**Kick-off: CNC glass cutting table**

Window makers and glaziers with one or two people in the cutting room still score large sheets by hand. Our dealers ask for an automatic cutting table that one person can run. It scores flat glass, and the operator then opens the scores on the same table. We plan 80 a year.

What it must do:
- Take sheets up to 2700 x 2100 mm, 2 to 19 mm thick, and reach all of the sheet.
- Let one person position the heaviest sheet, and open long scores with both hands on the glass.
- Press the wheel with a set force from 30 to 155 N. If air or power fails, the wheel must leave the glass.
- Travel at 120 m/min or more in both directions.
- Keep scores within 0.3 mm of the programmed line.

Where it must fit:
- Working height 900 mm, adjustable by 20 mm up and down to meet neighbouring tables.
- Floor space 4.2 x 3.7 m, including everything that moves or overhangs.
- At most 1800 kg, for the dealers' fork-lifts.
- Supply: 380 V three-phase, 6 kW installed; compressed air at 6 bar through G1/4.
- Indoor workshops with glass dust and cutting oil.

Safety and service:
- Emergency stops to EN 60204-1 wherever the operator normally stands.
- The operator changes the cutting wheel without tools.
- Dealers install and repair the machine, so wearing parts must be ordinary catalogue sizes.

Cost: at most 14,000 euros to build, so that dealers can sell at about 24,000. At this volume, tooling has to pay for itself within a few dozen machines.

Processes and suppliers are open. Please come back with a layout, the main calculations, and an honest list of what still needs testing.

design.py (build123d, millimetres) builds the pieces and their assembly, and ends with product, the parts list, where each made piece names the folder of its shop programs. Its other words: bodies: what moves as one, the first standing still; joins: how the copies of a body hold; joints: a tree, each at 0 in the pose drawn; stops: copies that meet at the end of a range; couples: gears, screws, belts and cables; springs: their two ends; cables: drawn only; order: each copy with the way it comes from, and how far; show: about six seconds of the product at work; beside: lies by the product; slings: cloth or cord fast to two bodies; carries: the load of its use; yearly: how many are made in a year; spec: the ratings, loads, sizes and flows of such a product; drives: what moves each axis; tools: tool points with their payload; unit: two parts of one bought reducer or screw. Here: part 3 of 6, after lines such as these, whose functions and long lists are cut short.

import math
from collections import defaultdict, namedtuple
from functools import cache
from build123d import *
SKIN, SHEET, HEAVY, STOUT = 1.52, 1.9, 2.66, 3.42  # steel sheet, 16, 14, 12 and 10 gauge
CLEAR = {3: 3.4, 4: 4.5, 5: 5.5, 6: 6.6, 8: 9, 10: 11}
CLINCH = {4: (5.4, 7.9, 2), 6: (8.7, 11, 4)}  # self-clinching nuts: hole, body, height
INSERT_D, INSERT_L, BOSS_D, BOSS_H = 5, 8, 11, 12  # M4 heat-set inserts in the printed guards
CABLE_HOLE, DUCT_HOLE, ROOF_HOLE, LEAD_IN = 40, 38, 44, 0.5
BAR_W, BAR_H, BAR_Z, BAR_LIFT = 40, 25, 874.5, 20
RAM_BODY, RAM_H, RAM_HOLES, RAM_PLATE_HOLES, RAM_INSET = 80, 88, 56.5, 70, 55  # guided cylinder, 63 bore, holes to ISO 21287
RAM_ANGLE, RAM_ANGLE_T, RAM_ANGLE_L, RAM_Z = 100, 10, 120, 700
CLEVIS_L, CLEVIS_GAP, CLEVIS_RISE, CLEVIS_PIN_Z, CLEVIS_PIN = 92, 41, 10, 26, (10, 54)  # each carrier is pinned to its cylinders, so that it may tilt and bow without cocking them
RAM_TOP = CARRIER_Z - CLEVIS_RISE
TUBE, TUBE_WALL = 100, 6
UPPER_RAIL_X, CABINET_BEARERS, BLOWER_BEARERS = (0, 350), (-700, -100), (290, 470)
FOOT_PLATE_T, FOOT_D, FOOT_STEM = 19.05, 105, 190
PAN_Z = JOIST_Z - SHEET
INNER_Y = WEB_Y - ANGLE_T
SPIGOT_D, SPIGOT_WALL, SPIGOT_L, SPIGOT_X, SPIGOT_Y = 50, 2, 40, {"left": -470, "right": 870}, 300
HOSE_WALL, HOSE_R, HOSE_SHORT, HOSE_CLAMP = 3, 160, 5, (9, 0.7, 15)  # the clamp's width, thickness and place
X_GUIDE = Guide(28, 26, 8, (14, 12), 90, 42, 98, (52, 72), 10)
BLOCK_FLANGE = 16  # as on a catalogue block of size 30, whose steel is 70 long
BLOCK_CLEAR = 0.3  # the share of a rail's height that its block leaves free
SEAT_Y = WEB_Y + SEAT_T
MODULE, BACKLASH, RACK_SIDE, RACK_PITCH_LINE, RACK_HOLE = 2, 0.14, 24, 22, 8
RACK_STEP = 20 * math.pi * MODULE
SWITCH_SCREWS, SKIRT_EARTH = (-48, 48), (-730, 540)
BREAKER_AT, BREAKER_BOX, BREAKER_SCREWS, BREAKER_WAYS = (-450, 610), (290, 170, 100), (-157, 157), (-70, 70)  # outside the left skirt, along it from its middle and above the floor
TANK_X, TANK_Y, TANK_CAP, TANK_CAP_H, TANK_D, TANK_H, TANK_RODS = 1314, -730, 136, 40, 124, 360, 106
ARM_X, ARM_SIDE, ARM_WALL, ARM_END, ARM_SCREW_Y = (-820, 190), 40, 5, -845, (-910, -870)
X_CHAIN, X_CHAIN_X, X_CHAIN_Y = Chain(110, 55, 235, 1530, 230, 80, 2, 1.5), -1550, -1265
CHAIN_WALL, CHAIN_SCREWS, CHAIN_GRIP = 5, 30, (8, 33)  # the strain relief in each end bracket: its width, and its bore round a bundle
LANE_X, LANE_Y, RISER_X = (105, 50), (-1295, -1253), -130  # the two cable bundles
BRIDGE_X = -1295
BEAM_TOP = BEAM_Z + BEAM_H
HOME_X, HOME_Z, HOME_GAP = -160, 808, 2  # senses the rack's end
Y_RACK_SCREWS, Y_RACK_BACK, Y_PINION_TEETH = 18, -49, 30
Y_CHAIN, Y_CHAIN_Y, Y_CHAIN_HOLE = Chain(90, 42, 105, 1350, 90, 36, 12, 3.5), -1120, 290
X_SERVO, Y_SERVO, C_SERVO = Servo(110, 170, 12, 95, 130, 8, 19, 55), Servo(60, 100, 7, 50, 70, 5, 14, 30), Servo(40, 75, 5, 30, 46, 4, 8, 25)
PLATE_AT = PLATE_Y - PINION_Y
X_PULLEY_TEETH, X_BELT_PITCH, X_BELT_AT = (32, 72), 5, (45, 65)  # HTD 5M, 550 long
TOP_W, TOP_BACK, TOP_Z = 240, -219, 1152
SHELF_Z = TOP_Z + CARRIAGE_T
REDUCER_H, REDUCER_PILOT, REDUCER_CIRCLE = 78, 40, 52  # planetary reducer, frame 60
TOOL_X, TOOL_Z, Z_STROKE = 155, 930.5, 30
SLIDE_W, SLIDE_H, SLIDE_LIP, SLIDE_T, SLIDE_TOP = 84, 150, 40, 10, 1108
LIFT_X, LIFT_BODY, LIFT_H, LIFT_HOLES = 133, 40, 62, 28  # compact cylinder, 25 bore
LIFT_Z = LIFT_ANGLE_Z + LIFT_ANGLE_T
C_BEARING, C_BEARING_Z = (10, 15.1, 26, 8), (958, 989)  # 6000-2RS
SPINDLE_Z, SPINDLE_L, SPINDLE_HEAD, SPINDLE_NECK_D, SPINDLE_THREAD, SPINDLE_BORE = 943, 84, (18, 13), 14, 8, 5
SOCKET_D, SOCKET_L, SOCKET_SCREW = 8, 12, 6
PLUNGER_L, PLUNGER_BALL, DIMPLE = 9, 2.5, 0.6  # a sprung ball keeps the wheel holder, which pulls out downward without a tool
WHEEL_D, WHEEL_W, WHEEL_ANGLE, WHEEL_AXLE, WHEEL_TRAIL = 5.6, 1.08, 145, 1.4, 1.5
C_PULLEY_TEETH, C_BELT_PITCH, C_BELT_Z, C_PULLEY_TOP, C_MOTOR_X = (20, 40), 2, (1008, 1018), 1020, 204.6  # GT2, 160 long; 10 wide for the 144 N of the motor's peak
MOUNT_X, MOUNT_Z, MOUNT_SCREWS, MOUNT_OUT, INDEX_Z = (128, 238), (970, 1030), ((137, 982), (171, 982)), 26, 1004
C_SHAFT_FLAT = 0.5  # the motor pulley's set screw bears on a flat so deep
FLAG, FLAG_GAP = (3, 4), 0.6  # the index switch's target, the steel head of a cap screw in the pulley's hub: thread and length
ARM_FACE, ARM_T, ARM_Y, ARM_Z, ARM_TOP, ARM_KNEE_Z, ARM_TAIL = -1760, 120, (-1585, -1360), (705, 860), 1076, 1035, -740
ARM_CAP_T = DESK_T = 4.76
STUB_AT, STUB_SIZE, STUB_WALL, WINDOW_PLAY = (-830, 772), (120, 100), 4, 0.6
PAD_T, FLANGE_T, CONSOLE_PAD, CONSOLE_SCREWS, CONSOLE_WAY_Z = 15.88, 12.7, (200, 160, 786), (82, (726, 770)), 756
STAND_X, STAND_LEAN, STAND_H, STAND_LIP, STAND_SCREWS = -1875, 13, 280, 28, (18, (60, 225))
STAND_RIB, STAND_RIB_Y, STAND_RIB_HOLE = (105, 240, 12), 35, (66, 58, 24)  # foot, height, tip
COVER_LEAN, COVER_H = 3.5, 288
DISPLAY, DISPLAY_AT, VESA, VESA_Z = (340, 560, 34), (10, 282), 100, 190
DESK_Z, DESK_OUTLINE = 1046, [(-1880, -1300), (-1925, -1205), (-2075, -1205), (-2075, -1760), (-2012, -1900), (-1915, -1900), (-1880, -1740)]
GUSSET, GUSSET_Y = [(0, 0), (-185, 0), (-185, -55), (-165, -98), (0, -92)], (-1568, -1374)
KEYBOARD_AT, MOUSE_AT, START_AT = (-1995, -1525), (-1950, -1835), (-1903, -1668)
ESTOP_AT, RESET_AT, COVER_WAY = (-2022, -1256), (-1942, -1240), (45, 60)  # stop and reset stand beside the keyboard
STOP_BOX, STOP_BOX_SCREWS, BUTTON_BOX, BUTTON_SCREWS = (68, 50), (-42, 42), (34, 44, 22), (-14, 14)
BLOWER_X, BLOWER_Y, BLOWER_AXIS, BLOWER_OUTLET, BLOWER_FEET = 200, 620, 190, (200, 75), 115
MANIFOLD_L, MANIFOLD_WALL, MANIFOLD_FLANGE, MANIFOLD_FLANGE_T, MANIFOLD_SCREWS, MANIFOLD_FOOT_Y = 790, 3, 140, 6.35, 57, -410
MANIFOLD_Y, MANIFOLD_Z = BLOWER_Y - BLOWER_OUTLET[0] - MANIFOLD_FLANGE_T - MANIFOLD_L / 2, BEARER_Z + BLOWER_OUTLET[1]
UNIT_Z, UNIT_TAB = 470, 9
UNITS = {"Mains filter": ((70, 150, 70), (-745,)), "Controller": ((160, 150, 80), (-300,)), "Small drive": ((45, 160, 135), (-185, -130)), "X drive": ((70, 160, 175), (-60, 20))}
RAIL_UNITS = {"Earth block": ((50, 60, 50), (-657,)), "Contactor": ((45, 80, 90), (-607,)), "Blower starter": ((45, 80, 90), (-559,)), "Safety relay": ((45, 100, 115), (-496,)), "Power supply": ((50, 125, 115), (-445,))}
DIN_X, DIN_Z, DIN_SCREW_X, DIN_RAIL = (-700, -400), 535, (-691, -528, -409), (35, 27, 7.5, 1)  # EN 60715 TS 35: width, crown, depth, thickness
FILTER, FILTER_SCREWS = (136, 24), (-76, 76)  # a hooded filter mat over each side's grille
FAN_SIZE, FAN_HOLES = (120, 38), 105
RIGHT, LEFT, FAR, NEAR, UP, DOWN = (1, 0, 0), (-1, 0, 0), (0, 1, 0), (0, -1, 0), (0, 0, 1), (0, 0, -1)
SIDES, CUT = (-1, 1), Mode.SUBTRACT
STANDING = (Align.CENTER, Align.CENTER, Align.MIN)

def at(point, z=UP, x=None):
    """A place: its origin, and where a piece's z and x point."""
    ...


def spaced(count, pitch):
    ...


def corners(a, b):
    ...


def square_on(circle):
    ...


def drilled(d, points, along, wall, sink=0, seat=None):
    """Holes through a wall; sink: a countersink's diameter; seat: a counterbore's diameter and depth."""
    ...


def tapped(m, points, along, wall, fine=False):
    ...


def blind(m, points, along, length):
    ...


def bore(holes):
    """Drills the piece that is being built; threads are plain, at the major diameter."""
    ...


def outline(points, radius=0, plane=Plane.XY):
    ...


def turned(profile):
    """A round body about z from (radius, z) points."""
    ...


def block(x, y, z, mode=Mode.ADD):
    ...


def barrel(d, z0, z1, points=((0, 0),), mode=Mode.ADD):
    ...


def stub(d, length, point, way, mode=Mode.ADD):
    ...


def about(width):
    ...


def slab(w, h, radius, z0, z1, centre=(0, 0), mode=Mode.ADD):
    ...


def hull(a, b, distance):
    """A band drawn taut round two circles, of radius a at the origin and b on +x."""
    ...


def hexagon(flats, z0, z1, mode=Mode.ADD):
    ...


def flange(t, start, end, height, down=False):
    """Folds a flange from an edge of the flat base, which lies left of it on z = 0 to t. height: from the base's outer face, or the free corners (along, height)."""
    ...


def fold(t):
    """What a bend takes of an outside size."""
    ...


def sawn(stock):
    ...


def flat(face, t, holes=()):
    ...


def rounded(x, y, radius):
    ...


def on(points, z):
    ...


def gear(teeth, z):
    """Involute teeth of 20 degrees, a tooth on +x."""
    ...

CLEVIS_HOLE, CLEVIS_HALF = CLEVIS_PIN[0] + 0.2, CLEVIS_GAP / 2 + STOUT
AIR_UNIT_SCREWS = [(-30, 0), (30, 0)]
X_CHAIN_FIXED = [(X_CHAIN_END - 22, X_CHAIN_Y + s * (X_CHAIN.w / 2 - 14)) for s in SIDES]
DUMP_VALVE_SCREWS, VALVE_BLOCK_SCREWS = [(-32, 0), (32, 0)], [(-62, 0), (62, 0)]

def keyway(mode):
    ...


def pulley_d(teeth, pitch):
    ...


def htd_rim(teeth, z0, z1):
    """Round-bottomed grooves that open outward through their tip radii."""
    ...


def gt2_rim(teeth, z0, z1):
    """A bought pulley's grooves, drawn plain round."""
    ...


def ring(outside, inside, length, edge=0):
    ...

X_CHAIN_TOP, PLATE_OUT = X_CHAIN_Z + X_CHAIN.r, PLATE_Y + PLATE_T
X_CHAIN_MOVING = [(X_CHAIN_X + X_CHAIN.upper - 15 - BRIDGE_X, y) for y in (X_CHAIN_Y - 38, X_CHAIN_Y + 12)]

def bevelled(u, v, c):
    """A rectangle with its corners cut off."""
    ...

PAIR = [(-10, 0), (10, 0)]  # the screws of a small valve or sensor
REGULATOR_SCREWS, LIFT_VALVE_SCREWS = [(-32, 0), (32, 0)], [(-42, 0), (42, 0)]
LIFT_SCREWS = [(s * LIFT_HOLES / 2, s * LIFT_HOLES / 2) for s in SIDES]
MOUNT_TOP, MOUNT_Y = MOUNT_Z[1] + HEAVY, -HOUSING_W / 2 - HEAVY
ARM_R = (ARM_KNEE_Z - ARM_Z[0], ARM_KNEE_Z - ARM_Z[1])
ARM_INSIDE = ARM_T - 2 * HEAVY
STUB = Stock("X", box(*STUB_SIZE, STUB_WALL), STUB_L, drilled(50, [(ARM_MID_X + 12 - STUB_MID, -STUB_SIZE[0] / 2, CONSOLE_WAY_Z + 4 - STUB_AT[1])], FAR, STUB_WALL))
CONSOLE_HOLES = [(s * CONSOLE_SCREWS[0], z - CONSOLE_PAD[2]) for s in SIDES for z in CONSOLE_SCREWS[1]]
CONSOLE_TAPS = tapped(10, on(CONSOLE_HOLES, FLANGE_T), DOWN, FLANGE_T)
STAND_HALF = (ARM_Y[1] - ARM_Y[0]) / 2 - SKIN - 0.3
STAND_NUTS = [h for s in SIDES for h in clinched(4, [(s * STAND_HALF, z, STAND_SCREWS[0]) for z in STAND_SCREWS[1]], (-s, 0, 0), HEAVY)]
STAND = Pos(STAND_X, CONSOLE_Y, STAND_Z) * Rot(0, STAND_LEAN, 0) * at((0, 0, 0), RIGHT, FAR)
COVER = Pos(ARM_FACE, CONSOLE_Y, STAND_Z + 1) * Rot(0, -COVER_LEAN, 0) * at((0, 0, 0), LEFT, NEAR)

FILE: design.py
def knee(side, inset=0):
    """The arm's outer (0) or inner (1) edge, from the top round to the tail; inset moves it into the arm."""
    inset *= 1 - 2 * side
    r, y, z, top = ARM_R[side] - inset, ARM_Y[side] - ARM_Y[0] + inset, ARM_Z[side] - ARM_Z[0] + inset, ARM_TOP - ARM_Z[0]
    Line((y, top), (y, z + r))
    RadiusArc((y, z + r), (y + r, z), -r)
    Line((y + r, z), (ARM_TAIL - ARM_Y[0], z))
    return (y, top), (ARM_TAIL - ARM_Y[0], z)


def arm_plate(edges, t, window=None):
    with BuildPart() as plate:
        with BuildSketch():
            with BuildLine():
                for a, b in zip(*(knee(*edge) for edge in edges)):
                    Line(a, b)
            make_face()
            if window:
                with Locations((STUB_AT[0] - ARM_Y[0], STUB_AT[1] - ARM_Z[0] + WINDOW_PLAY / 2)):  # the stub lies on the window's lower edge
                    RectangleRounded(*window, 2 * STUB_WALL, mode=CUT)
        extrude(amount=t)
    return plate.part


def make_outer_cheek():
    return arm_plate([(0,), (1,)], HEAVY)


def make_inner_cheek():
    return arm_plate([(0,), (1,)], HEAVY, [side + WINDOW_PLAY for side in STUB_SIZE])


def make_heel_skin():
    return arm_plate([(0,), (0, HEAVY)], ARM_INSIDE)


def make_throat_skin():
    return arm_plate([(1,), (1, HEAVY)], ARM_INSIDE)


def make_arm_top():
    return flat(rounded(about(ARM_T), about(ARM_Y[1] - ARM_Y[0]), 2), ARM_CAP_T, drilled(50, [(12, 0, 0)], UP, ARM_CAP_T))


def make_arm_tail():
    return flat(rounded(about(ARM_T), about(ARM_Z[1] - ARM_Z[0]), 2), HEAVY)


def make_arm_stub():
    return sawn(STUB)


def console_plate(t, holes):
    return flat(rounded(about(CONSOLE_PAD[0]), about(CONSOLE_PAD[1]), 10), t, holes + drilled(CABLE_HOLE, [(0, CONSOLE_WAY_Z - CONSOLE_PAD[2], 0)], UP, t))


def make_arm_flange():
    return console_plate(FLANGE_T, CONSOLE_TAPS)


def make_console_pad():
    return console_plate(PAD_T, drilled(12, on(CONSOLE_HOLES, 0), UP, PAD_T))


DESK_TAPS = tapped(4, [(ESTOP_AT[0] - KEYBOARD_AT[0], ESTOP_AT[1] + u - KEYBOARD_AT[1], DESK_T) for u in STOP_BOX_SCREWS], DOWN, DESK_T)
DESK_SCREWS = [p for v in BUTTON_SCREWS for p in ((START_AT[0], START_AT[1] + v), (RESET_AT[0] + v, RESET_AT[1]))]


def make_desk():
    screws = drilled(5, [(x - KEYBOARD_AT[0], y - KEYBOARD_AT[1], 0) for x, y in DESK_SCREWS], UP, DESK_T)
    return flat(outline([(x - KEYBOARD_AT[0], y - KEYBOARD_AT[1]) for x, y in DESK_OUTLINE], 25), DESK_T, DESK_TAPS + screws)


def make_desk_gusset():
    return flat(outline(GUSSET), HEAVY)


def make_display_stand():
    edge = STAND_HALF - fold(HEAVY)
    with BuildPart() as stand:
        block((-edge, edge), (0.6, STAND_H), (0, HEAVY))
        flange(HEAVY, (edge, 20), (edge, STAND_H - 30), STAND_LIP)
        flange(HEAVY, (-edge, STAND_H - 30), (-edge, 20), STAND_LIP)
        bore(STAND_NUTS + drilled(4.5, [(x, VESA_Z + y, 0) for x, y in corners(VESA, VESA)], UP, HEAVY) + drilled(CABLE_HOLE, [(0, 90, 0)], UP, HEAVY))  # VESA 100
    return stand.part


def make_stand_rib():
    """Props the display stand on the arm's top; the desk buttons' cable passes through it."""
    (foot, high, tip), lean = STAND_RIB, math.radians(STAND_LEAN)
    heel = HEAVY / math.cos(lean)
    head = heel + high * math.tan(lean)
    return flat(outline([(heel, 0), (foot, 0), (head + tip, high), (head, high)]), HEAVY, drilled(STAND_RIB_HOLE[2], [(*STAND_RIB_HOLE[:2], 0)], UP, HEAVY))


def in_cover(point):
    """A point of the display stand, in the cover's coordinates."""
    return (COVER.inverse() * STAND * Pos(*point)).position


def make_stand_cover():
    half = (ARM_Y[1] - ARM_Y[0]) / 2
    edge, top = half - fold(SKIN), COVER_H - fold(SKIN)
    heel, neck = in_cover((0, 2, 1)), in_cover((0, COVER_H + 1, 1))
    with BuildPart() as cover:
        block((-edge, edge), (0, top), (0, SKIN))
        flange(SKIN, (edge, 0), (edge, top), [(top, neck.Z), (heel.Y, heel.Z)])
        flange(SKIN, (-edge, top), (-edge, 0), [(top - heel.Y, heel.Z), (0, neck.Z)])
        flange(SKIN, (edge, top), (-edge, top), neck.Z - 2)
        for s in SIDES:
            bore(drilled(5, [(s * half, p.Y, p.Z) for p in (in_cover((0, z, STAND_SCREWS[0])) for z in STAND_SCREWS[1])], (-s, 0, 0), SKIN))
        bore(drilled(STAND_RIB_HOLE[2], [(-half, *COVER_WAY[::-1])], RIGHT, SKIN))  # for the desk buttons' cable
    return cover.part


# ======== Bought units

HEADS = {3: (5.5, 2.5), 4: (7, 3), 5: (8.5, 4), 6: (10, 5), 8: (13, 6), 10: (16, 8)}  # ISO 4762: head, key
DOMES = {3: (5.7, 1.65, 2), 4: (7.6, 2.2, 2.5), 5: (9.5, 2.75, 3), 6: (10.5, 3.3, 4), 8: (14, 4.4, 5), 10: (17.5, 5.5, 6)}  # ISO 7380: head, height, key
NUTS = {"ISO4032 M20": (20, 30, 18), "ISO4032 M10": (10, 16, 8.4), "ISO4032 M8": (8, 13, 6.8), "ISO4035 M10x0.75": (10, 16, 5), "ISO4035 M8": (8, 13, 4)}
LOCK_NUTS = {4: (7, 3.2, 5), 5: (8, 4.7, 6.2), 6: (10, 5.2, 7)}  # ISO 10511: flats, hexagon, height
WASHERS = {3: (7, 3.2, 0.5), 6: (12, 6.4, 1.6), 8: (16, 8.4, 1.6)}  # ISO 7089


def shank(d, length):
    tip = min(0.12 * d, 0.6)
    return [(0, -length), (d / 2 - tip, -length), (d / 2, tip - length)]


def socketed(profile, key, top, depth):
    with BuildPart() as screw:
        add(turned(profile))
        hexagon(key, top - depth, top, CUT)
    return screw.part


def make_cap_screw(d, length):
    head, key = HEADS[d]
    return socketed([*shank(d, length), (d / 2, 0), (head / 2, 0), (head / 2, 0.9 * d), (head / 2 - 0.1 * d, d), (0, d)], key, d, 0.55 * d)


def make_button_screw(d, length):
    head, high, key = DOMES[d]
    return socketed([*shank(d, length), (d / 2, 0), (head / 2, 0), (head / 2, 0.15 * high), (0.42 * head, 0.55 * high), (0.6 * key, high), (0, high)], key, high, 0.6 * high)


def make_flat_screw(d, length):
    return socketed([*shank(d, length), (d / 2, -0.62 * d), (1.12 * d, 0), (0, 0)], DOMES[d][2], 0, 0.44 * d)


def make_set_screw(d, length):
    return socketed([*shank(d, length), (d / 2, 0), (0, 0)], d / 2, 0, 0.39 * length)


def make_wood_screw(d, length):
    with BuildPart() as screw:
        add(turned([(0, -length), (0.15, -length), (d / 2, 1.2 * d - length), (d / 2, -d / 2), (d, 0), (0, 0)]))
        block(about(d), about(0.8), (-1.5, 0), CUT)
        block(about(0.8), about(d), (-1.5, 0), CUT)
    return screw.part


def make_pan_screw(d, length):
    with BuildPart() as screw:
        add(turned([(0, -length), (0.5, -length), (d / 2, 0.8 * d - length), (d / 2, 0), (0.95 * d, 0), (0.95 * d, 0.48 * d), (0.63 * d, 0.83 * d), (0, 0.83 * d)]))
        block(about(d), about(1), (0.4 * d, d), CUT)
        block(about(1), about(d), (0.4 * d, d), CUT)
    return screw.part


def make_nut(d, flats, high):
    edge = 0.06 * flats
    with BuildPart() as nut:
        hexagon(flats, 0, high)
        add(turned([(d / 2, 0), (flats / 2, 0), (0.58 * flats, edge), (0.58 * flats, high - edge), (flats / 2, high), (d / 2, high)]), mode=Mode.INTERSECT)
    return nut.part


def make_lock_nut(d):
    flats, body, high = LOCK_NUTS[d]
    return make_nut(d, flats, body) + turned([(d / 2, body), (0.47 * flats, body), (0.47 * flats, high - 0.5), (0.4 * flats, high), (d / 2, high)])


def make_clinch_nut(d):
    neck, body, high = CLINCH[d]
    return turned([(d / 2, -0.9), (neck / 2, -0.9), (neck / 2, 0), (body / 2, 0), (body / 2, high), (d / 2, high)])


def make_stud(d, length):
    return turned([(0, 0), (d / 2, 0), (d / 2, length - 0.6), (d / 2 - 0.6, length), (0, length)])


def make_insert():
    return turned([(2, -INSERT_L), (INSERT_D / 2, -INSERT_L), (INSERT_D / 2, 0), (2, 0)])


def make_rod(d, length):
    return turned([*shank(d, length), (d / 2, 0), (0, 0)])


def make_dowel(d, length):
    return turned([(0, 0), (d / 2 - 0.6, 0), (d / 2, 0.6), (d / 2, length - 0.6), (d / 2 - 0.6, length), (0, length)])


CLIP, CLIP_AT = (8, 16, 1), 2 * CLEVIS_HALF + 0.3  # DIN 6799 8: groove, outside, thickness


def make_clevis_pin():
    """Its head bears on z = 0."""
    (d, length), r = CLEVIS_PIN, CLEVIS_PIN[0] / 2
    return turned([*shank(d, length), (r, -CLIP_AT - CLIP[2] - 0.05), (CLIP[0] / 2, -CLIP_AT - CLIP[2] - 0.05), (CLIP[0] / 2, -CLIP_AT), (r, -CLIP_AT), (r, 0), (9, 0), (9, 3), (8, 4), (0, 4)])


def make_clip():
    with BuildPart() as clip:
        add(ring(CLIP[1], CLIP[0], CLIP[2]))
        block((0, CLIP[1]), about(0.87 * CLIP[0]), (0, CLIP[2]), CUT)
    return clip.part


def make_inner_ring(bearing):
    return ring(bearing[1], bearing[0], bearing[3])


def make_outer_ring(bearing):
    return ring(bearing[2], bearing[1] + 0.5, bearing[3], 0.3)


def make_key():
    with BuildPart() as key:
        keyway(Mode.ADD)
    return key.part


def make_levelling_foot():
    r = FOOT_D / 2
    with BuildPart() as foot:
        add(turned([(0, 10), (r, 10), (r, 24), (r - 8, 33), (22, 42), (15, 50), (10, 50), (10, FOOT_STEM - 1.5), (8.5, FOOT_STEM), (0, FOOT_STEM)]))
        hexagon(27, 50, 64)
    return foot.part


def make_foot_pad():
    return turned([(0, 0), (FOOT_D / 2 - 2, 0), (FOOT_D / 2, 2), (FOOT_D / 2, 10), (0, 10)])


def rail_section(guide, grow=0):
    w, h, waist = guide.w / 2 + grow, guide.h + grow, 0.11 * guide.w
    half = [(w, 0), (w, 0.25 * guide.h - grow), (w - waist, 0.4 * guide.h - grow), (w - waist, 0.6 * guide.h - grow), (w, 0.75 * guide.h - grow), (w, h - 1), (w - 1, h)]
    return outline(half + [(-y, z) for y, z in half[::-1]], plane=Plane.YZ)


def make_rail(guide, length, screws):
    with BuildPart() as rail:
        extrude(rail_section(guide), length / 2, both=True)
        bore(drilled(CLEAR[guide.screw], [(x, 0, guide.h) for x in spaced(*screws)], DOWN, guide.h, seat=guide.seat))
    return rail.part


def block_taps(guide):
    return blind(guide.tap, on(corners(*guide.holes), guide.block_h), DOWN, {10: 14, 4: 5, 3: 4}[guide.tap])


def make_ball_block(guide):
    """A steel body between two plastic end caps."""
    low, wiper, body = BLOCK_CLEAR * guide.h, guide.block_l / 7, min(guide.block_w, 2.2 * guide.w)
    with BuildPart() as part:
        block(about(guide.block_l), about(body - 2), (low, guide.block_h - 1))
        block(about(guide.block_l - 2 * wiper), about(body), (low, guide.block_h))
        if guide.block_w > body:
            block(about(guide.block_l - 2 * wiper), about(guide.block_w), (guide.block_h - BLOCK_FLANGE, guide.block_h))
        extrude(rail_section(guide, 0.04), guide.block_l, both=True, mode=CUT)
        bore(block_taps(guide))
    return part.part


def make_rack(screws):
    """Module 2, teeth up, with a gap at each end and in the middle."""
    step, end, flank = math.pi * MODULE, screws * RACK_STEP / 2, math.tan(math.radians(20))
    root, tip = step / 4 - 1.25 * MODULE * flank, step / 4 + MODULE * flank
    low = RACK_PITCH_LINE - 1.25 * MODULE
    teeth = [p for k in range(20 * screws) for x in [end - k * step] for p in ((x - root, low), (x - tip, RACK_SIDE), (x - step + tip, RACK_SIDE), (x - step + root, low))]
    with BuildPart() as rack:
        extrude(outline([(-end, low), (-end, 0), (end, 0), (end, low), *teeth], plane=Plane.XZ.offset(-RACK_SIDE / 2)), RACK_SIDE)
        bore(drilled(6.6, [(x, -RACK_SIDE / 2, RACK_HOLE) for x in spaced(screws, RACK_STEP)], FAR, RACK_SIDE, seat=(11, 7)))
    return rack.part


BUFFER_STUD = 11


def make_buffer(size):
    r, high = size[0] / 2, size[1]
    return turned([*shank(8, BUFFER_STUD), (4, 0), (r, 0), (r, high - 2), (r - 2, high), (0, high)])


def servo_plugs(servo):
    """Power and encoder sockets."""
    if servo is C_SERVO:
        return [(0, y, -servo.length - 6) for y in (-8, 8)]
    return [(-servo.frame / 2 - 12, 0, -f * servo.length) for f in (0.5, 0.84)]


def make_servo(servo):
    """The case: flange face on z = 0, shaft along +z."""
    f, stack = servo.frame, 0.72 * servo.length
    with BuildPart() as case:
        extrude(outline(bevelled(about(f), about(f), 0.07 * f)), -stack)
        barrel(2.1 * servo.screw, -stack, -servo.flange, square_on(servo.circle), CUT)
        for x, y in square_on(servo.circle):
            block((x - math.copysign(0.5 * servo.screw, x), 2 * x), (y - math.copysign(0.5 * servo.screw, y), 2 * y), (-stack, -servo.flange), CUT)
        add(turned([(0, -servo.length), (0.43 * f, -servo.length), (0.47 * f, 0.04 * f - servo.length), (0.47 * f, -stack), (0, -stack)]))  # encoder cover
        barrel(servo.pilot - 0.04, 0, 2.5)
        for x, y, z in servo_plugs(servo):
            stub(0.2 * f + 2, 20, (x, y, z), UP if servo is C_SERVO else RIGHT)
        barrel(servo.shaft + 0.1, -0.6 * servo.length, 3, mode=CUT)
        barrel(0.5 * f, -0.55 * servo.length, -0.15 * servo.length, mode=CUT)
        bore(drilled(CLEAR[servo.screw], on(square_on(servo.circle), 0), DOWN, servo.flange))
    return case.part


def shaft_key(d, z, grow=0, mode=Mode.ADD):
    block((0, 0.64 * d + grow), about(round(d / 3) + grow), z, mode)


def make_servo_shaft(servo):
    with BuildPart() as shaft:
        barrel(servo.shaft, 0.1 - 0.6 * servo.length, servo.shaft_l)
        barrel(0.5 * servo.frame - 1, 0.1 - 0.55 * servo.length, -0.15 * servo.length - 0.1)
        if servo is C_SERVO:
            block((servo.shaft / 2 - C_SHAFT_FLAT, servo.shaft), about(servo.shaft), (0.2 * servo.shaft_l, servo.shaft_l), CUT)
        else:
            shaft_key(servo.shaft, (0.3 * servo.shaft_l, servo.shaft_l - 2))
    return shaft.part


def make_belt(teeth, pitch, distance, z):
    """From the small pulley at the origin to the large one on +x; its teeth are left out."""
    with BuildPart() as belt:
        for grow, mode in ((0.45 * pitch, Mode.ADD), (0, CUT)):
            extrude(Pos(0, 0, z[0]) * hull(*(pulley_d(n, pitch) / 2 + grow for n in teeth), distance), z[1] - z[0], mode=mode)
    return belt.part


X_HUB = (36, 37)  # the motor pulley's hub, and its set screw's place
X_MOTOR_PULLEY_TAP = blind(5, [(-X_HUB[0] / 2, 0, X_HUB[1] + 1)], RIGHT, 10)


def make_x_motor_pulley():
    low, high = X_BELT_AT[0] - 1, X_BELT_AT[1] + 1
    with BuildPart() as pulley:
        htd_rim(X_PULLEY_TEETH[0], low, high)
        barrel(56, low - 1.5, low)
        barrel(56, high, high + 1.5)
        barrel(X_HUB[0], 33, low)
        barrel(X_SERVO.shaft + 0.02, 0, PLATE_AT, mode=CUT)
        shaft_key(X_SERVO.shaft, (0, PLATE_AT), 0.04, CUT)
        bore(X_MOTOR_PULLEY_TAP)
    return pulley.part


REDUCER_TAPS = blind(5, on(square_on(REDUCER_CIRCLE), 0), UP, 9) + blind(5, on(square_on(Y_SERVO.circle), REDUCER_H), DOWN, 11)
Y_PINION_Z, Y_HUB = (BEAM_TOP + 1, BEAM_TOP + RACK_SIDE), (30, TOP_Z - 1)
Y_SET_Z = (Y_PINION_Z[1] + Y_HUB[1]) / 2
Y_PINION_TAP = blind(5, [(-Y_HUB[0] / 2, 0, Y_SET_Z - Y_PINION_Z[0])], RIGHT, 9)


def make_reducer():
    with BuildPart() as case:
        barrel(Y_SERVO.frame, 0, 52)
        slab(Y_SERVO.frame, Y_SERVO.frame, 5, 52, REDUCER_H)
        barrel(REDUCER_PILOT - 0.04, -3, 0)
        barrel(Y_SERVO.pilot, REDUCER_H - 3, REDUCER_H, mode=CUT)
        barrel(17.1, -3, 15, mode=CUT)
        barrel(38, 15, 46, mode=CUT)
        barrel(26.1, 46, REDUCER_H, mode=CUT)
        bore(REDUCER_TAPS)
    return case.part


def make_reducer_output():
    with BuildPart() as shaft:
        barrel(37, 15.1, 36)
        barrel(17, -4, 16)
        barrel(Y_SERVO.shaft, -35, 0)
        shaft_key(Y_SERVO.shaft, (-33, -8))
    return shaft.part


def make_reducer_input():
    with BuildPart() as hub:
        barrel(37, 36.2, 45.9)
        barrel(26, 40, REDUCER_H - 5)
        barrel(Y_SERVO.shaft + 0.02, REDUCER_H - Y_SERVO.shaft_l, REDUCER_H, mode=CUT)
        shaft_key(Y_SERVO.shaft, (REDUCER_H - Y_SERVO.shaft_l, REDUCER_H), 0.04, CUT)
    return hub.part

def make_y_pinion():
    high = Y_HUB[1] - Y_PINION_Z[0]
    with BuildPart() as pinion:
        extrude(gear(Y_PINION_TEETH, 0), Y_PINION_Z[1] - Y_PINION_Z[0])
        barrel(Y_HUB[0], 0, high)
        barrel(Y_SERVO.shaft + 0.02, 0, high, mode=CUT)
        shaft_key(Y_SERVO.shaft, (0, high), 0.04, CUT)
        bore(Y_PINION_TAP)
    return pinion.part


C_HUBS = {"spindle": (20, INDEX_Z), "motor": (16, 1023)}  # diameter, height of the set screw
C_PULLEY_TAPS = {name: blind(3, [(d / 2, 0, z - C_BELT_Z[0])], LEFT, 5.5) for name, (d, z) in C_HUBS.items()}
C_PULLEY_TAPS["spindle"] += blind(3, [(0, -C_HUBS["spindle"][0] / 2, INDEX_Z - C_BELT_Z[0])], FAR, 5.5)  # the hub's second hole takes the index flag


def make_spindle_pulley():
    z = C_BELT_Z[0]
    with BuildPart() as pulley:
        barrel(C_HUBS["spindle"][0], -7, -0.5)
        gt2_rim(C_PULLEY_TEETH[1], -0.5, C_PULLEY_TOP - z)
        barrel(C_BEARING[0] + 0.02, -20, 20, mode=CUT)
        bore(C_PULLEY_TAPS["spindle"])
    return pulley.part


def make_swivel_motor_pulley():
    wide = C_BELT_Z[1] - C_BELT_Z[0]
    with BuildPart() as pulley:
        barrel(C_HUBS["motor"][0], -2, -0.5)
        gt2_rim(C_PULLEY_TEETH[0], -0.5, wide + 0.5)
        barrel(C_HUBS["motor"][0], wide + 0.5, wide + 9)
        barrel(C_SERVO.shaft + 0.02, -20, 20, mode=CUT)
        bore(C_PULLEY_TAPS["motor"])
    return pulley.part


WHEEL_AT = (-WHEEL_TRAIL, 0, TOOL_Z + WHEEL_D / 2 - SPINDLE_Z)


def make_wheel_holder():
    """Post with a flat for the key screw and a dimple for the ball, oil way, fork and axle."""
    with BuildPart() as holder:
        add(make_dowel(SOCKET_D - 0.02, SOCKET_L - 1))
        block((SOCKET_D / 2 - 0.5, SOCKET_D), about(SOCKET_D), (2, SOCKET_L), CUT)
        with Locations((DIMPLE - SOCKET_D / 2 - PLUNGER_BALL / 2, 0, SOCKET_SCREW)):
            Sphere(PLUNGER_BALL / 2, mode=CUT)
        extrude(outline([(-4.5, -0.01), (4.5, -0.01), (4.5, -4), (0.5, -11), (-3.5, -11), (-4.5, -9)], plane=Plane.XZ), 3, both=True)
        barrel(SOCKET_D - 1, -1, 1)
        block((-5, 5), about(WHEEL_W + 0.06), (-12, -5.5), CUT)
        barrel(1, -6, SOCKET_L, [(-1, 0)], CUT)
        stub(WHEEL_AXLE - 0.04, 5, (WHEEL_AT[0], -2.5, WHEEL_AT[2]), FAR)
    return holder.part


PLUNGER_OUT = 0.8


def make_ball_plunger():
    """The body's nose lies on z = 0, and the ball stands out below it."""
    with BuildPart() as plunger:
        barrel(4, 0, PLUNGER_L)
        with Locations((0, 0, PLUNGER_BALL / 2 - PLUNGER_OUT)):
            Sphere(PLUNGER_BALL / 2)
        hexagon(2, PLUNGER_L - 2, PLUNGER_L, CUT)
    return plunger.part


def make_index_flag():
    return make_cap_screw(*FLAG)


def make_cutting_wheel():
    r, w = WHEEL_D / 2, WHEEL_W / 2
    rim = r - w / math.tan(math.radians(WHEEL_ANGLE / 2))
    return turned([(WHEEL_AXLE / 2, -w), (rim, -w), (r, 0), (rim, w), (WHEEL_AXLE / 2, w)])


NOZZLE_H, NEEDLE_H, OIL_WAY = 8, 26, 1.6


def make_oil_nozzle():
    with BuildPart() as nozzle:
        add(turned([(0, -12), (1.5, -12), (1.5, -HEAVY), (2.5, -HEAVY), (2.5, 0), (0, 0)]))
        hexagon(9, 0, NOZZLE_H)
        barrel(OIL_WAY, -12, NOZZLE_H, mode=CUT)
        barrel(5, NOZZLE_H - 5, NOZZLE_H, mode=CUT)
    return nozzle.part


def make_needle_valve():
    """Screws into the nozzle, and is set to 2 ml/min, a sixth of what runs off through the wheel holder by its own weight; its needle is left out."""
    with BuildPart() as needle:
        barrel(5, -4, 0)
        slab(10, 10, 1, 0, 16)
        barrel(8, 16, NEEDLE_H)
        stub(5, 12, (0, 0, 9), NEAR)
        stub(9, 6, (0, -12, 9), NEAR)
        barrel(OIL_WAY, -4, NEEDLE_H, mode=CUT)
        barrel(4, NEEDLE_H - 9, NEEDLE_H, mode=CUT)  # push-in port for the 4 mm hose
    return needle.part


SWITCH_SIZES = {12: (17, 22), 5: (8, 8)}  # nut, what stands behind the nut
SWITCH_REACH = {"X": PLATE_OUT - SEAT_Y - RACK_SIDE - HOME_GAP, "limit": SEAT_Y + X_GUIDE.block_h - BLOCK_FLANGE - HOME_GAP - INNER_Y, "slow": SEAT_Y + BLOCK_CLEAR * X_GUIDE.h - 3 - INNER_Y,
                "Y": SHELF_Z - BEAM_TOP - RACK_SIDE - HOME_GAP, "C": -MOUNT_Y - C_HUBS["spindle"][0] / 2 - FLAG[0] - FLAG_GAP}


def make_proximity_switch(d, reach):
    """Its locknut bears on z = 0, its face lies at -reach."""
    nut, back = SWITCH_SIZES[d]
    with BuildPart() as switch:
        barrel(d, -reach, back)
        hexagon(nut, 0, d / 3)
    return switch.part


LIFT_TAPS = blind(5, on(LIFT_SCREWS, 0), UP, 10)
LIFT_ROD = (LIFT_Z - SLIDE_TOP - 8, LIFT_Z - SLIDE_TOP + SLIDE_T + 8)  # plain to here, threaded to here
LIFT_PORT, LIFT_REED = (LIFT_BODY / 2 + 8, 0, LIFT_H - 8), (0, -LIFT_BODY / 2 - 2, LIFT_H)


def make_lift_cylinder():
    with BuildPart() as body:
        slab(LIFT_BODY, LIFT_BODY, 4, 0, LIFT_H)
        stub(10, 9, LIFT_PORT, LEFT)
        stub(6, 24, LIFT_REED, DOWN)
        barrel(25, 12, 12 + Z_STROKE + 10, mode=CUT)
        barrel(12.06, 0, 12, mode=CUT)
        bore(LIFT_TAPS)
    return body.part


def make_lift_rod():
    return turned([(0, -LIFT_ROD[1]), (4, -LIFT_ROD[1]), (4, -LIFT_ROD[0]), (6, -LIFT_ROD[0]), (6, 12 + Z_STROKE), (12.47, 12 + Z_STROKE), (12.47, 22 + Z_STROKE), (0, 22 + Z_STROKE)])


RAM_TAPS = blind(8, on(corners(RAM_HOLES, RAM_HOLES), 0), UP, 16)
RAM_PLATE_TAPS = blind(8, [(x, 0, RAM_TOP - RAM_Z) for x in about(RAM_PLATE_HOLES)], DOWN, 10)
RAM_PORTS, RAM_REED = [(RAM_BODY / 2 + 12, y, z) for y, z in ((-8, 14), (8, 72))], (RAM_BODY / 2 + 4, -24, 30)
RAM_GUIDES = [(s * 27, -s * 18) for s in SIDES]


def make_bar_cylinder():
    with BuildPart() as body:
        slab(RAM_BODY, RAM_BODY, 8, 0, RAM_H)
        for port in RAM_PORTS:
            stub(13, 13, port, LEFT)
        stub(7, 8, RAM_REED, LEFT)
        barrel(63, 20, 35 + BAR_LIFT, mode=CUT)
        barrel(20.08, 30, RAM_H, mode=CUT)
        barrel(10.08, 60, RAM_H, RAM_GUIDES, CUT)
        bore(RAM_TAPS)
    return body.part


def make_bar_piston():
    top = RAM_TOP - RAM_Z
    with BuildPart() as piston:
        barrel(62.92, 20, 35)
        barrel(20, 35, top)
        barrel(10, 61, top, RAM_GUIDES)
        slab(96, 54, 8, top - 15, top)
        bore(RAM_PLATE_TAPS)
    return piston.part


def valve(size, screws, m, ports):
    """A small unit on a foot plate; ports: (point, way)."""
    with BuildPart() as unit:
        slab(2 * screws[1][0] + 3 * m, min(size[1], 30), 2, 0, 3)
        slab(size[0], size[1], 3, 0, size[2])
        for point, way in ports:
            stub(9, 9, point, tuple(-v for v in way))
        bore(drilled(CLEAR[m], on(screws, 3), DOWN, 3))
    return unit.part


REGULATOR_PORTS = [((0, -31, 16), NEAR), ((31, 15, 28), RIGHT), ((-12, 0, 62), UP)]  # supply, outlet, plug
LIFT_VALVE_PORTS = [((-22, 0, 34), UP), ((0, 0, 34), UP), ((24, 0, 34), UP)]  # supply, plug, outlet
OIL_VALVE_PORTS = [((0, 28, 12), FAR), ((0, -6, 36), UP), ((0, 12, 36), UP)]  # inlet, outlet, plug
EDGE_SENSOR_PORT = (0, 22, 12)


def make_pressure_regulator():
    return valve((50, 50, 56), REGULATOR_SCREWS, 4, REGULATOR_PORTS)


def make_lift_valve():
    return valve((70, 20, 28), LIFT_VALVE_SCREWS, 4, LIFT_VALVE_PORTS)


def make_oil_valve():
    with BuildPart() as unit:
        slab(28, 12, 2, 0, 3, (0, -12))
        slab(13, 44, 2, 0, 30)
        barrel(20, 3, 30, [(0, 10)])
        for point, way in OIL_VALVE_PORTS:
            stub(8, 9, point, tuple(-v for v in way))
        bore(drilled(3.4, [(x, -12, 3) for x, _ in PAIR], DOWN, 3))
    return unit.part


def make_edge_sensor():
    with BuildPart() as unit:
        slab(28, 12, 2, 0, 3, (0, -12))
        slab(12, 36, 2, 0, 22, (0, -2))
        stub(8, 8, EDGE_SENSOR_PORT, NEAR)
        stub(8, 3, (0, -19, 14), NEAR)  # the lens looks down at the glass
        bore(drilled(3.4, [(x, -12, 3) for x, _ in PAIR], DOWN, 3))
    return unit.part


AIR_UNIT_PORTS = {"in": (0, -8, 72), "out": (0, 14, 72), "switch": (-14, 30, 30)}
VALVE_BLOCK_PORTS = {"in": (-38, -30, 62), "head": (-13, -30, 62), "oil": (13, -30, 62), "plug": (38, -30, 62)}
BAR_PORTS = [[(x, y, 62) for y in (15, 32)] for x in spaced(4, 24)] + [[(-12, -2, 62), (-36, -2, 62)]]  # the last pair feeds the long bar's third cylinder


def make_air_unit():
    """Shut-off valve, filter, regulator, gauge and pressure switch."""
    with BuildPart() as unit:
        slab(76, 30, 3, 0, 3)
        slab(44, 50, 4, 0, 62)
        stub(38, 80, (0, -25, 34), NEAR)
        stub(26, 34, (6, 25, 40), FAR)
        stub(10, 8, AIR_UNIT_PORTS["switch"], NEAR)
        for name in ("in", "out"):
            stub(16, 12, AIR_UNIT_PORTS[name], DOWN)
        bore(drilled(5.5, on(AIR_UNIT_SCREWS, 3), DOWN, 3))
    return unit.part


DUMP_VALVE_PORTS = [((0, 22, 62), UP), ((0, -22, 62), UP), ((0, 43, 30), FAR)]  # inlet, outlet, plug


def make_dump_valve():
    return valve((44, 74, 56), DUMP_VALVE_SCREWS, 5, DUMP_VALVE_PORTS)


def make_valve_block():
    with BuildPart() as unit:
        slab(140, 30, 3, 0, 3)
        slab(104, 90, 3, 0, 26)
        for x in spaced(2, 50):
            slab(46, 130, 3, 26, 52, (x, -15))
        for port in [*VALVE_BLOCK_PORTS.values(), *sum(BAR_PORTS, [])]:
            stub(13, 11, port, DOWN)
        bore(drilled(5.5, on(VALVE_BLOCK_SCREWS, 3), DOWN, 3))
    return unit.part


TANK_STUD = 25
TANK_PORTS = {"top": [(-30, 0, TANK_H + 14), (10, 0, TANK_H + 14)], "bottom": (0, TANK_CAP / 2 + 14, TANK_CAP_H / 2)}
TANK_VALVE_AT = (-10, -38, TANK_H)
TANK_TAP = blind(10, [TANK_VALVE_AT], DOWN, 10)


def make_tank_caps(holes=()):
    """Two square caps drawn together by tie rods, whose ends stand out below."""
    with BuildPart() as caps:
        for z in (0, TANK_H - TANK_CAP_H):
            slab(TANK_CAP, TANK_CAP, 10, z, z + TANK_CAP_H)
        for z in (TANK_CAP_H, TANK_H - TANK_CAP_H - 8):
            barrel(TANK_D - 8.1, z, z + 8)
        barrel(10, -TANK_STUD, TANK_H, corners(TANK_RODS, TANK_RODS))
        barrel(17, TANK_H, TANK_H + 9, corners(TANK_RODS, TANK_RODS))
        for port in TANK_PORTS["top"]:
            stub(15, 15, port, DOWN)
        stub(15, 15, TANK_PORTS["bottom"], NEAR)
        bore(holes)
    return caps.part


def make_relief_valve():
    """Its lever lets the tank down before it is filled."""
    with BuildPart() as relief:
        add(turned([*shank(10, 8), (5, 0), (7, 0), (7, 34), (0, 34)]))
        hexagon(17, 0, 8)
        block((-4, 30), about(8), (34, 38))
    return relief.part


def make_tank_tube():
    return ring(TANK_D, TANK_D - 8, TANK_H - 2 * TANK_CAP_H)


BLOWER_TAPS = blind(8, [(x, -BLOWER_OUTLET[0], BLOWER_OUTLET[1] + z) for x, z in corners(2 * MANIFOLD_SCREWS, 2 * MANIFOLD_SCREWS)], FAR, 12)
BLOWER_SCREWS = [(x - BLOWER_X, s * BLOWER_FEET) for x in BLOWER_BEARERS for s in SIDES]
BLOWER_PLUG = (190, -62, BLOWER_AXIS + 105)
BLOWER_INLET = (160, 25)


def make_blower():
    """Scroll with an inlet spigot, finned motor and sole plate."""
    out, z = BLOWER_OUTLET
    with BuildPart() as blower:
        with BuildSketch(Plane.YZ):
            with Locations((8, BLOWER_AXIS - 10)):
                Circle(155)
            add(rounded((-out, 0), (z - TUBE / 2, z + TUBE / 2), 0))
        extrude(amount=TUBE / 2, both=True)
        block(about(MANIFOLD_FLANGE), (-out, 16 - out), [z + v for v in about(MANIFOLD_FLANGE)])
        block(about(TUBE - 12), (-out, 0), [z + v for v in about(TUBE - 12)], CUT)
        stub(290, TUBE - 12, (6 - TUBE / 2, 8, BLOWER_AXIS - 10), RIGHT, CUT)
        stub(*BLOWER_INLET, (-TUBE / 2, 0, BLOWER_AXIS), LEFT)
        stub(BLOWER_INLET[0] - 10, BLOWER_INLET[1] + 8, (8 - TUBE / 2, 0, BLOWER_AXIS), LEFT, CUT)
        with BuildSketch(Plane.YZ.offset(TUBE / 2)):
            with Locations((0, BLOWER_AXIS)):
                Circle(76)
                with PolarLocations(78, 20):
                    Rectangle(16, 4)
        extrude(amount=200)
        stub(172, 60, (TUBE / 2 + 200, 0, BLOWER_AXIS), RIGHT)
        block((145, 235), (-50, 45), (BLOWER_AXIS + 60, BLOWER_AXIS + 125))
        stub(20, 14, BLOWER_PLUG, FAR)
        block((80, 240), about(110), (0, BLOWER_AXIS - 50))
        block((BLOWER_SCREWS[0][0] - 25, BLOWER_SCREWS[-1][0] + 25), about(2 * BLOWER_FEET + 40), (0, 6))
        bore(BLOWER_TAPS + drilled(8, on(BLOWER_SCREWS, 6), DOWN, 6))
    return blower.part


def make_blower_filter():
    """A cartridge in a can that is shut above and draws from below; its collar is clamped on the inlet. y is up."""
    d, collar = BLOWER_INLET
    with BuildPart() as can:
        add(turned([(d / 2, 0), (d / 2 + 3, 0), (d / 2 + 3, collar), (100, collar), (100, 150), (0, 150), (0, 147), (97, 147), (97, collar + 3), (d / 2, collar + 3)]))
        for z in spaced(6, 18):
            block(about(120), (-101, -60), (z + 83, z + 93), CUT)
    return can.part


def make_unit(name):
    """A cabinet unit on two tabs: y up from its terminals, z toward the door."""
    w, h, d = UNITS[name][0]
    with BuildPart() as unit:
        slab(18, h + 4 * UNIT_TAB, 3, 0, 3, (0, h / 2))
        slab(w, h, 2, 0, d, (0, h / 2))
        if "drive" in name:
            for x in spaced(w // 10, 9):
                block((x - 2, x + 2), (8, h), (8, 45), CUT)  # heat sink
        slab(w - 12, 0.25 * h, 2, d, d + 4, (0, 0.7 * h))
        for y in (0.15 * h, 0.35 * h):
            block(about(w - 10), (y - 5, y + 5), (d, d + 8))
        bore(drilled(4.5, [(0, y, 3) for y in (-UNIT_TAB, h + UNIT_TAB)], DOWN, 3))
    return unit.part


def make_din_rail():
    wide, crown_w, deep, t = DIN_RAIL
    half = [(crown_w / 2, 0), (crown_w / 2, deep - t), (wide / 2, deep - t), (wide / 2, deep), (crown_w / 2 - t, deep), (crown_w / 2 - t, t)]
    with BuildPart() as rail:
        extrude(outline(half + [(-y, z) for y, z in half[::-1]], plane=Plane.YZ.offset(DIN_X[0])), DIN_X[1] - DIN_X[0], dir=RIGHT)
        bore(drilled(4.5, [(x, 0, t) for x in DIN_SCREW_X], DOWN, t))
    return rail.part


RAIL_BARB = 0.6


def make_rail_unit(name):
    """A cabinet unit whose sprung foot clips on a TS 35 rail: y up from the rail's middle, z from the wall toward the door."""
    (w, h, d), (wide, crown_w, deep, t) = RAIL_UNITS[name][0], DIN_RAIL
    with BuildPart() as unit:
        slab(w, h, 2, 3, d)
        block(about(w), about(wide - 2 * RAIL_BARB), (0, deep), CUT)
        block(about(w), about(wide), (deep - t, deep), CUT)
        for y in (wide / 2, wide / 2 + 3):  # the latch's arm
            block(about(w), (-y, 1 - y), (3 + 3.5 * (y == wide / 2), 30), CUT)
        slab(w - 12, 0.3 * h, 2, d, d + 4)
        for s in SIDES:
            block(about(w - 10), (s * 0.35 * h - 5, s * 0.35 * h + 5), (d, d + 8))
    return unit.part


def make_cabinet_filter():
    """A mat in a hood that is shut above; its louvres look down. y is up."""
    side, deep = FILTER
    with BuildPart() as hood:
        slab(2 * FILTER_SCREWS[1] + 14, 24, 3, 0, 3)
        slab(side, side, 6, 0, deep)
        block(about(side - 6), about(side - 6), (0, deep - 4), CUT)
        for y in spaced(8, 14):
            with Locations(Pos(0, y, deep - 2) * Rot(35, 0, 0)):
                Box(side - 20, 6, 12, mode=CUT)
        bore(drilled(4.5, [(x, 0, 3) for x in FILTER_SCREWS], DOWN, 3))
    return hood.part


def make_fan():
    side, high = FAN_SIZE
    with BuildPart() as fan:
        slab(side, side, 6, 0, high)
        barrel(side - 6, 0, high, mode=CUT)
        barrel(44, 2, high)
        block(about(side - 4), about(6), (high - 3, high))
        with PolarLocations(37, 7):
            with Locations(Pos(0, 0, high / 2 - 2) * Rot(40, 0, 0)):
                Box(36, 30, 1.5)
        bore(drilled(4.5, on(corners(FAN_HOLES, FAN_HOLES), high), DOWN, high))
    return fan.part


def make_grommet(hole, wall):
    r = hole / 2
    return turned([(r - 3, -2), (r + 1.2, -2), (r + 1.2, 0), (r, 0), (r, wall), (r + 1.2, wall), (r, wall + 2), (r - 3, wall + 2)])


def make_tube_plug():
    with BuildPart() as plug:
        slab(ARM_SIDE, ARM_SIDE, 2 * ARM_WALL, 0, 3)
        slab(ARM_SIDE - 2 * ARM_WALL + 0.04, ARM_SIDE - 2 * ARM_WALL + 0.04, ARM_WALL, -14, 0)
    return plug.part


def chain_joints(chain, depth):
    """The links' joints at a depth under the chain's outer face, from the fixed end round to the moving end, in x and z."""
    r, facets = chain.r - depth, 8
    half = math.pi / facets / 2
    lead = r * math.tan(half)
    bend = [(-r / math.cos(half) * math.sin(a), -r / math.cos(half) * math.cos(a)) for a in (half * (2 * k + 1) for k in range(facets))]
    run = lambda length: [length * (k + 0.5) / (n + 0.5) for n in [round(length / chain.link - 0.5)] for k in range(n + 1)]
    return [(x, -r) for x in run(chain.lower)[::-1]] + bend + [(x, r) for x in run(chain.upper)]


def drag_chain(chain):
    """Links round a bend about the origin, both runs along +x; the pins inside the links are left out."""
    band = lambda depth, width: outline(chain_joints(chain, depth) + chain_joints(chain, chain.h - depth)[::-1], plane=Plane.XZ.offset(-width / 2))
    outer, inner = ([Vector(*p) for p in chain_joints(chain, depth)] for depth in (0, chain.h))
    links = []
    for k in range(len(outer) - 1):
        way = (outer[k + 1] - outer[k]).normalized() * chain.gap / 2
        first, last = way * (k > 0), way * (k < len(outer) - 2)
        links.append(outline([tuple(p)[:2] for p in (outer[k] + first, outer[k + 1] - last, inner[k + 1] - last, inner[k] + first)], plane=Plane.XZ.offset(-chain.w / 2)))
    core, room = chain.w - 3, chain.w - 2 * CHAIN_WALL - 2
    extrude(band(chain.sunk, core), core)
    extrude([link.face() for link in links], chain.w)
    extrude(band(CHAIN_WALL, room), room, mode=CUT)


def end_brackets(chain, lanes):
    """Each end has a split strain relief, which grips a bundle in each lane."""
    wide, bundle = CHAIN_GRIP
    for end, s in ((chain.lower, -1), (chain.upper, 1)):
        block((end - wide, end), about(chain.w), (s * chain.r, s * (chain.r - chain.h)))
        for y in lanes:
            stub(bundle, wide, (end, y, s * (chain.r - chain.h / 2)), LEFT, CUT)


def make_bridge_chain():
    c = X_CHAIN
    with BuildPart() as chain:
        drag_chain(c)
        end_brackets(c, [y - X_CHAIN_Y for y in LANE_Y])
        moving = [(x + BRIDGE_X, y) for x, y in X_CHAIN_MOVING]
        for points, floor, lid in ((X_CHAIN_FIXED, -c.r, c.h - CHAIN_WALL - c.r), (moving, c.r - CHAIN_WALL, c.r - c.h)):  # the brackets' screws are reached through their lids
            for d, z in ((6.6, floor), (13, lid)):
                bore(drilled(d, [(x - X_CHAIN_X, y - X_CHAIN_Y, z) for x, y in points], UP, CHAIN_WALL))
    return chain.part


def make_carriage_chain():
    c, inside = Y_CHAIN, about(Y_CHAIN.w - 2 * CHAIN_WALL - 2)
    with BuildPart() as chain:
        drag_chain(c)
        for end, floor in ((c.lower, -c.r), (c.upper, c.r - c.h)):
            block((end - 28, end), inside, (floor + CHAIN_WALL, floor + c.h + 1), CUT)
            bore(drilled(4.5, [(end - 15, s * CHAIN_SCREWS, floor) for s in SIDES], UP, CHAIN_WALL))
        end_brackets(c, [0])
    return chain.part


DISPLAY_TAPS = blind(4, [(x - DISPLAY_AT[0], VESA_Z + y - DISPLAY_AT[1], 0) for x, y in corners(VESA, VESA)], DOWN, 9)  # VESA 100
SCREEN, SCREEN_BED = (296, 508, 2), 1


def make_display():
    """Its back lies on z = 0."""
    w, h, t = DISPLAY
    with BuildPart() as case:
        slab(w, h, 22, -t, 0)
        fillet(case.faces().filter_by(Axis.Z).edges(), 5)
        block(about(SCREEN[0] + 2.4), about(SCREEN[1] + 2.4), (-t, SCREEN[2] + SCREEN_BED - t), CUT)
        barrel(7, -1.5, 0, [(x, y) for x in spaced(3, w - 36) for y in spaced(3, h - 36) if x or y], CUT)  # the case's screws
        bore(DISPLAY_TAPS)
    return case.part


def make_screen():
    with BuildPart() as screen:
        block(about(SCREEN[0]), about(SCREEN[1]), (0, SCREEN[2]))
    return screen.part


def make_screen_gasket():
    with BuildPart() as gasket:
        block(about(SCREEN[0] + 2), about(SCREEN[1] + 2), (SCREEN[2], SCREEN[2] + SCREEN_BED))
        block(about(SCREEN[0] - 16), about(SCREEN[1] - 16), (0, DISPLAY[2]), CUT)
    return gasket.part


def make_keyboard():
    with BuildPart() as keyboard:
        slab(132, 430, 8, 0, 17)
        with Locations((0, 0, 17)), GridLocations(19.5, 19.5, 6, 21):
            Box(16, 16, 6, align=STANDING)
    return keyboard.part


def make_mouse():
    with BuildPart() as mouse:
        for z, scale in ((0, 0.96), (10, 1), (24, 0.88), (35, 0.58), (40, 0.2)):
            with BuildSketch(Plane.XY.offset(z)):
                Ellipse(58 * scale, 36 * scale)
        loft()
    return mouse.part


BUTTON_TAPS, BUTTON_PLUG = blind(4, [(0, y, 0) for y in BUTTON_SCREWS], UP, 7), (0, BUTTON_BOX[1] / 2, 6)
STOP_BOX_PLUGS = [(x, STOP_BOX[0] / 2 + 8, 14) for x in (-16, 16)]


def make_desk_button():
    w, length, high = BUTTON_BOX
    with BuildPart() as button:
        slab(w, length, 5, 0, high)
        barrel(20, high, high + 4)
        bore(BUTTON_TAPS)
    return button.part


def make_stop_box():
    """Yellow, with two ears and two glands."""
    side, high = STOP_BOX
    with BuildPart() as case:
        slab(2 * STOP_BOX_SCREWS[1] + 12, 20, 3, 0, 4)
        slab(side, side, 6, 0, high)
        for point in STOP_BOX_PLUGS:
            stub(16, 9, point, NEAR)
        barrel(22, 8, high, mode=CUT)
        bore(drilled(4.5, [(x, 0, 4) for x in STOP_BOX_SCREWS], DOWN, 4))
    return case.part


def make_stop_button():
    """Red mushroom over the box's face on z = 0."""
    return turned([(0, -40), (11, -40), (11, 0), (15, 0), (15, 8), (9, 8), (9, 14), (20, 16), (20, 22), (12, 27), (0, 28)])


BREAKER_GLANDS = [(u, 0, -26) for u in BREAKER_WAYS]


def make_breaker_box():
    """The breakers stand on its own rail, behind a hinged window; two glands pass through the skirt behind it."""
    w, h, d = BREAKER_BOX
    with BuildPart() as case:
        for v in about(h - 40):
            slab(2 * BREAKER_SCREWS[1] + 16, 24, 4, 0, 4, (0, v))
        slab(w, h, 8, 0, d)
        slab(w - 40, 70, 6, d, d + 12)
        for point in BREAKER_GLANDS:
            stub(36, 27, point, UP)
        bore(drilled(5.5, [(u, v, 4) for u in BREAKER_SCREWS for v in about(h - 40)], DOWN, 4))
    return case.part


SWITCH_GLANDS = {"in": (0, -78, 30), "out": (0, 0, -26)}


def make_main_switch():
    """In its own box on the skirt's face, with a gland below and one behind."""
    with BuildPart() as switch:
        slab(2 * SWITCH_SCREWS[1] + 16, 24, 4, 0, 4)
        slab(76, 108, 6, 0, 64)
        barrel(44, 64, 72)
        slab(58, 12, 5, 72, 90)
        stub(28, 25, SWITCH_GLANDS["in"], FAR)
        stub(28, 27, SWITCH_GLANDS["out"], UP)
        bore(drilled(5.5, [(u, 0, 4) for u in SWITCH_SCREWS], DOWN, 4))
    return switch.part


GLAND_NECK = 10


def make_cable_gland():
    """It bears on z = 0; the insert that grips each cable is left out."""
    with BuildPart() as gland:
        add(turned([(0, -GLAND_NECK), (CABLE_HOLE / 2, -GLAND_NECK), (CABLE_HOLE / 2, 0), (22, 0), (22, 28), (18, 34), (0, 34)]))
        hexagon(46, 0, 5)
        hexagon(46, 12, 24)
        barrel(32, -GLAND_NECK, 34, mode=CUT)
    return gland.part


def make_gland_nut():
    with BuildPart() as nut:
        hexagon(46, 0, 6)
        barrel(CABLE_HOLE, 0, 6, mode=CUT)
    return nut.part


LUG_T, LUG_END = 1, (22, 0, 3)


def make_earth_lug():
    with BuildPart() as lug:
        barrel(12, 0, LUG_T)
        block((0, 13), about(5), (0, LUG_T))
        stub(5.6, 11, LUG_END, LEFT)
        barrel(6.4, 0, LUG_T, mode=CUT)
    return lug.part


HOSE_D = SPIGOT_D + 2 * HOSE_WALL
HOSE_RUN, HOSE_RISE = SPIGOT_X["right"] - BLOWER_X - TUBE / 2 - HOSE_SHORT, PAN_Z - HOSE_SHORT - MANIFOLD_Z


def make_air_hose():
    """From the manifold along x, and up to a pan."""
    with BuildPart() as hose:
        with BuildLine(Plane.XZ) as way:
            FilletPolyline((0, 0), (HOSE_RUN, 0), (HOSE_RUN, HOSE_RISE), radius=HOSE_R)
        with BuildSketch(Plane.YZ):
            Circle(HOSE_D / 2)
            Circle(SPIGOT_D / 2, mode=CUT)
        sweep(path=way.wire())
    return hose.part


def make_hose_clamp():
    """Drawn tight, sunk 0.5 into the hose."""
    (wide, t, _), r = HOSE_CLAMP, HOSE_D / 2 - 0.5
    with BuildPart() as clamp:
        barrel(2 * (r + t), *about(wide))
        block((r, r + 9), about(14), about(wide))
        stub(7, 7, (r + 5, 7, 0), FAR)
        barrel(2 * r, -wide, wide, mode=CUT)
    return clamp.part


def make_pedal():
    with BuildPart() as pedal:
        extrude(outline([(-55, 0), (55, 0), (55, 16), (-40, 36), (-55, 36)], 4, Plane.YZ), 42, both=True)
    return pedal.part


# ======== Where each copy stands, and the order in which they go together

PLACES, BODIES, JOINS, LUGS = defaultdict(list), defaultdict(list), [], {}
FAMILIES = {"Cap screw": "ISO4762", "Button screw": "ISO7380", "Flat screw": "ISO10642", "Set screw": "ISO4026"}
SCREWS = {}
PATCHED = 16  # screws up to this length stretch too little to stay tight, and are bought with a nylon locking patch (DIN 267-28), which harms no plastic
# Each longer screw and plain nut on the bridge, the head, the bars and the blower is set with medium thread-locker.


def back(way):
    return tuple(-v for v in way)


def join(how, first, second):
    JOINS.extend([a, b, how] for a in first for b in second)


class Bench:
    """A run of assembly steps, with the origin that its places are given from and the body that its copies move with."""

    def __init__(self, body="frame", origin=Location()):
        self.body, self.origin, self.steps = body, origin, []

    def new(self, name, places, body=None):
        copies = []
        for place in places if isinstance(places, list) else [places]:
            PLACES[name].append(self.origin * place)
            copies.append(f"{name}-{len(PLACES[name])}")
        BODIES[body or self.body] += copies
        return copies

    def step(self, copies, way=UP, travel=60, **how):
        way = [round(v, 4) + 0 for v in (Location((0, 0, 0), self.origin.orientation) * Pos(*way)).position]
        self.steps.append({"put": copies, **(how or ({"from": way, "travel": travel} if self.steps else {}))})
        return copies

    def put(self, name, places, way=UP, travel=60, body=None, **how):
        return self.step(self.new(name, places, body), way, travel, **how)

    def screws(self, family, m, length, points, way, body=None, **how):
        """points: where the heads bear; way: toward the heads."""
        name = f"{family} M{m}x{length}"
        SCREWS[name] = f"{FAMILIES[family]} M{m}x{length}" + " with a nylon locking patch" * (length <= PATCHED)
        return self.put(name, [at(p, way) for p in points], way, length + 3, body, **how)

    def washered(self, family, m, length, points, way, body=None):
        """Screws with washers, which bear at the points."""
        self.put(f"Washer M{m}", [at(p, way) for p in points], way, 10, body)
        return self.screws(family, m, length, [Vector(p) + Vector(way) * WASHERS[m][2] for p in points], way, body)

    def clinch(self, sheet, m, points, way):
        """Presses nuts into the face of a sheet that looks toward way."""
        join("press", sheet, self.put(f"Clinch nut M{m}", [at(p, way) for p in points], way, 6))

    def lug(self, name, place):
        """An earth lug, on bare metal; its lead leaves along the place's x."""
        self.put("Earth lug", place, tuple(place.z_axis.direction), 15)
        LUGS[name] = self.origin * place

    def earth_stud(self, name, sheet, t, place):
        way = tuple(place.z_axis.direction)
        join("press", sheet, self.put("Earth stud", place * Pos(0, 0, -t), back(way), 15))
        self.lug(name, place)
        self.put("Lock nut M6", place * Pos(0, 0, LUG_T), way, 15)

    def earth_screw(self, name, place):
        self.lug(name, place)
        self.screws("Button screw", 6, 10, [(place * Pos(0, 0, LUG_T)).position], tuple(place.z_axis.direction))

    def gland(self, places, way, **how):
        self.put("Cable gland", places, way, 15)
        self.put("Gland nut", [place * Pos(0, 0, -SHEET - 6) for place in places], back(way), 12, **how)

    def guard(self, name, place, points, plate_t, length, way, travel=60, **how):
        """A printed guard with its inserts, screwed on through a plate. points: in the guard; way: from the plate toward it."""
        aside = Bench(self.body, self.origin * place)
        printed = aside.put(name, Pos())
        join("press", printed, aside.put("Insert M4", [at((x, y, 0), DOWN) for x, y in points], DOWN, 10))
        self.take(name.lower(), aside, way, travel, **how)
        self.screws("Button screw", 4, length, [(place * Pos(x, y, -plate_t)).position for x, y in points], back(way))

    def take(self, name, other, way=UP, travel=60, **how):
        self.steps.append({"group": name, "steps": other.steps})
        self.step(["@" + name], way, travel, **how)


def spot(x, y, z, turn=0):
    return Pos(x, y, z) * Rot(0, 0, turn)


main = Bench()
FIELDS, NEAR_FAR = ("left", "right"), ((-1, 0), (1, 180))  # side, and the turn of a piece drawn for the near side
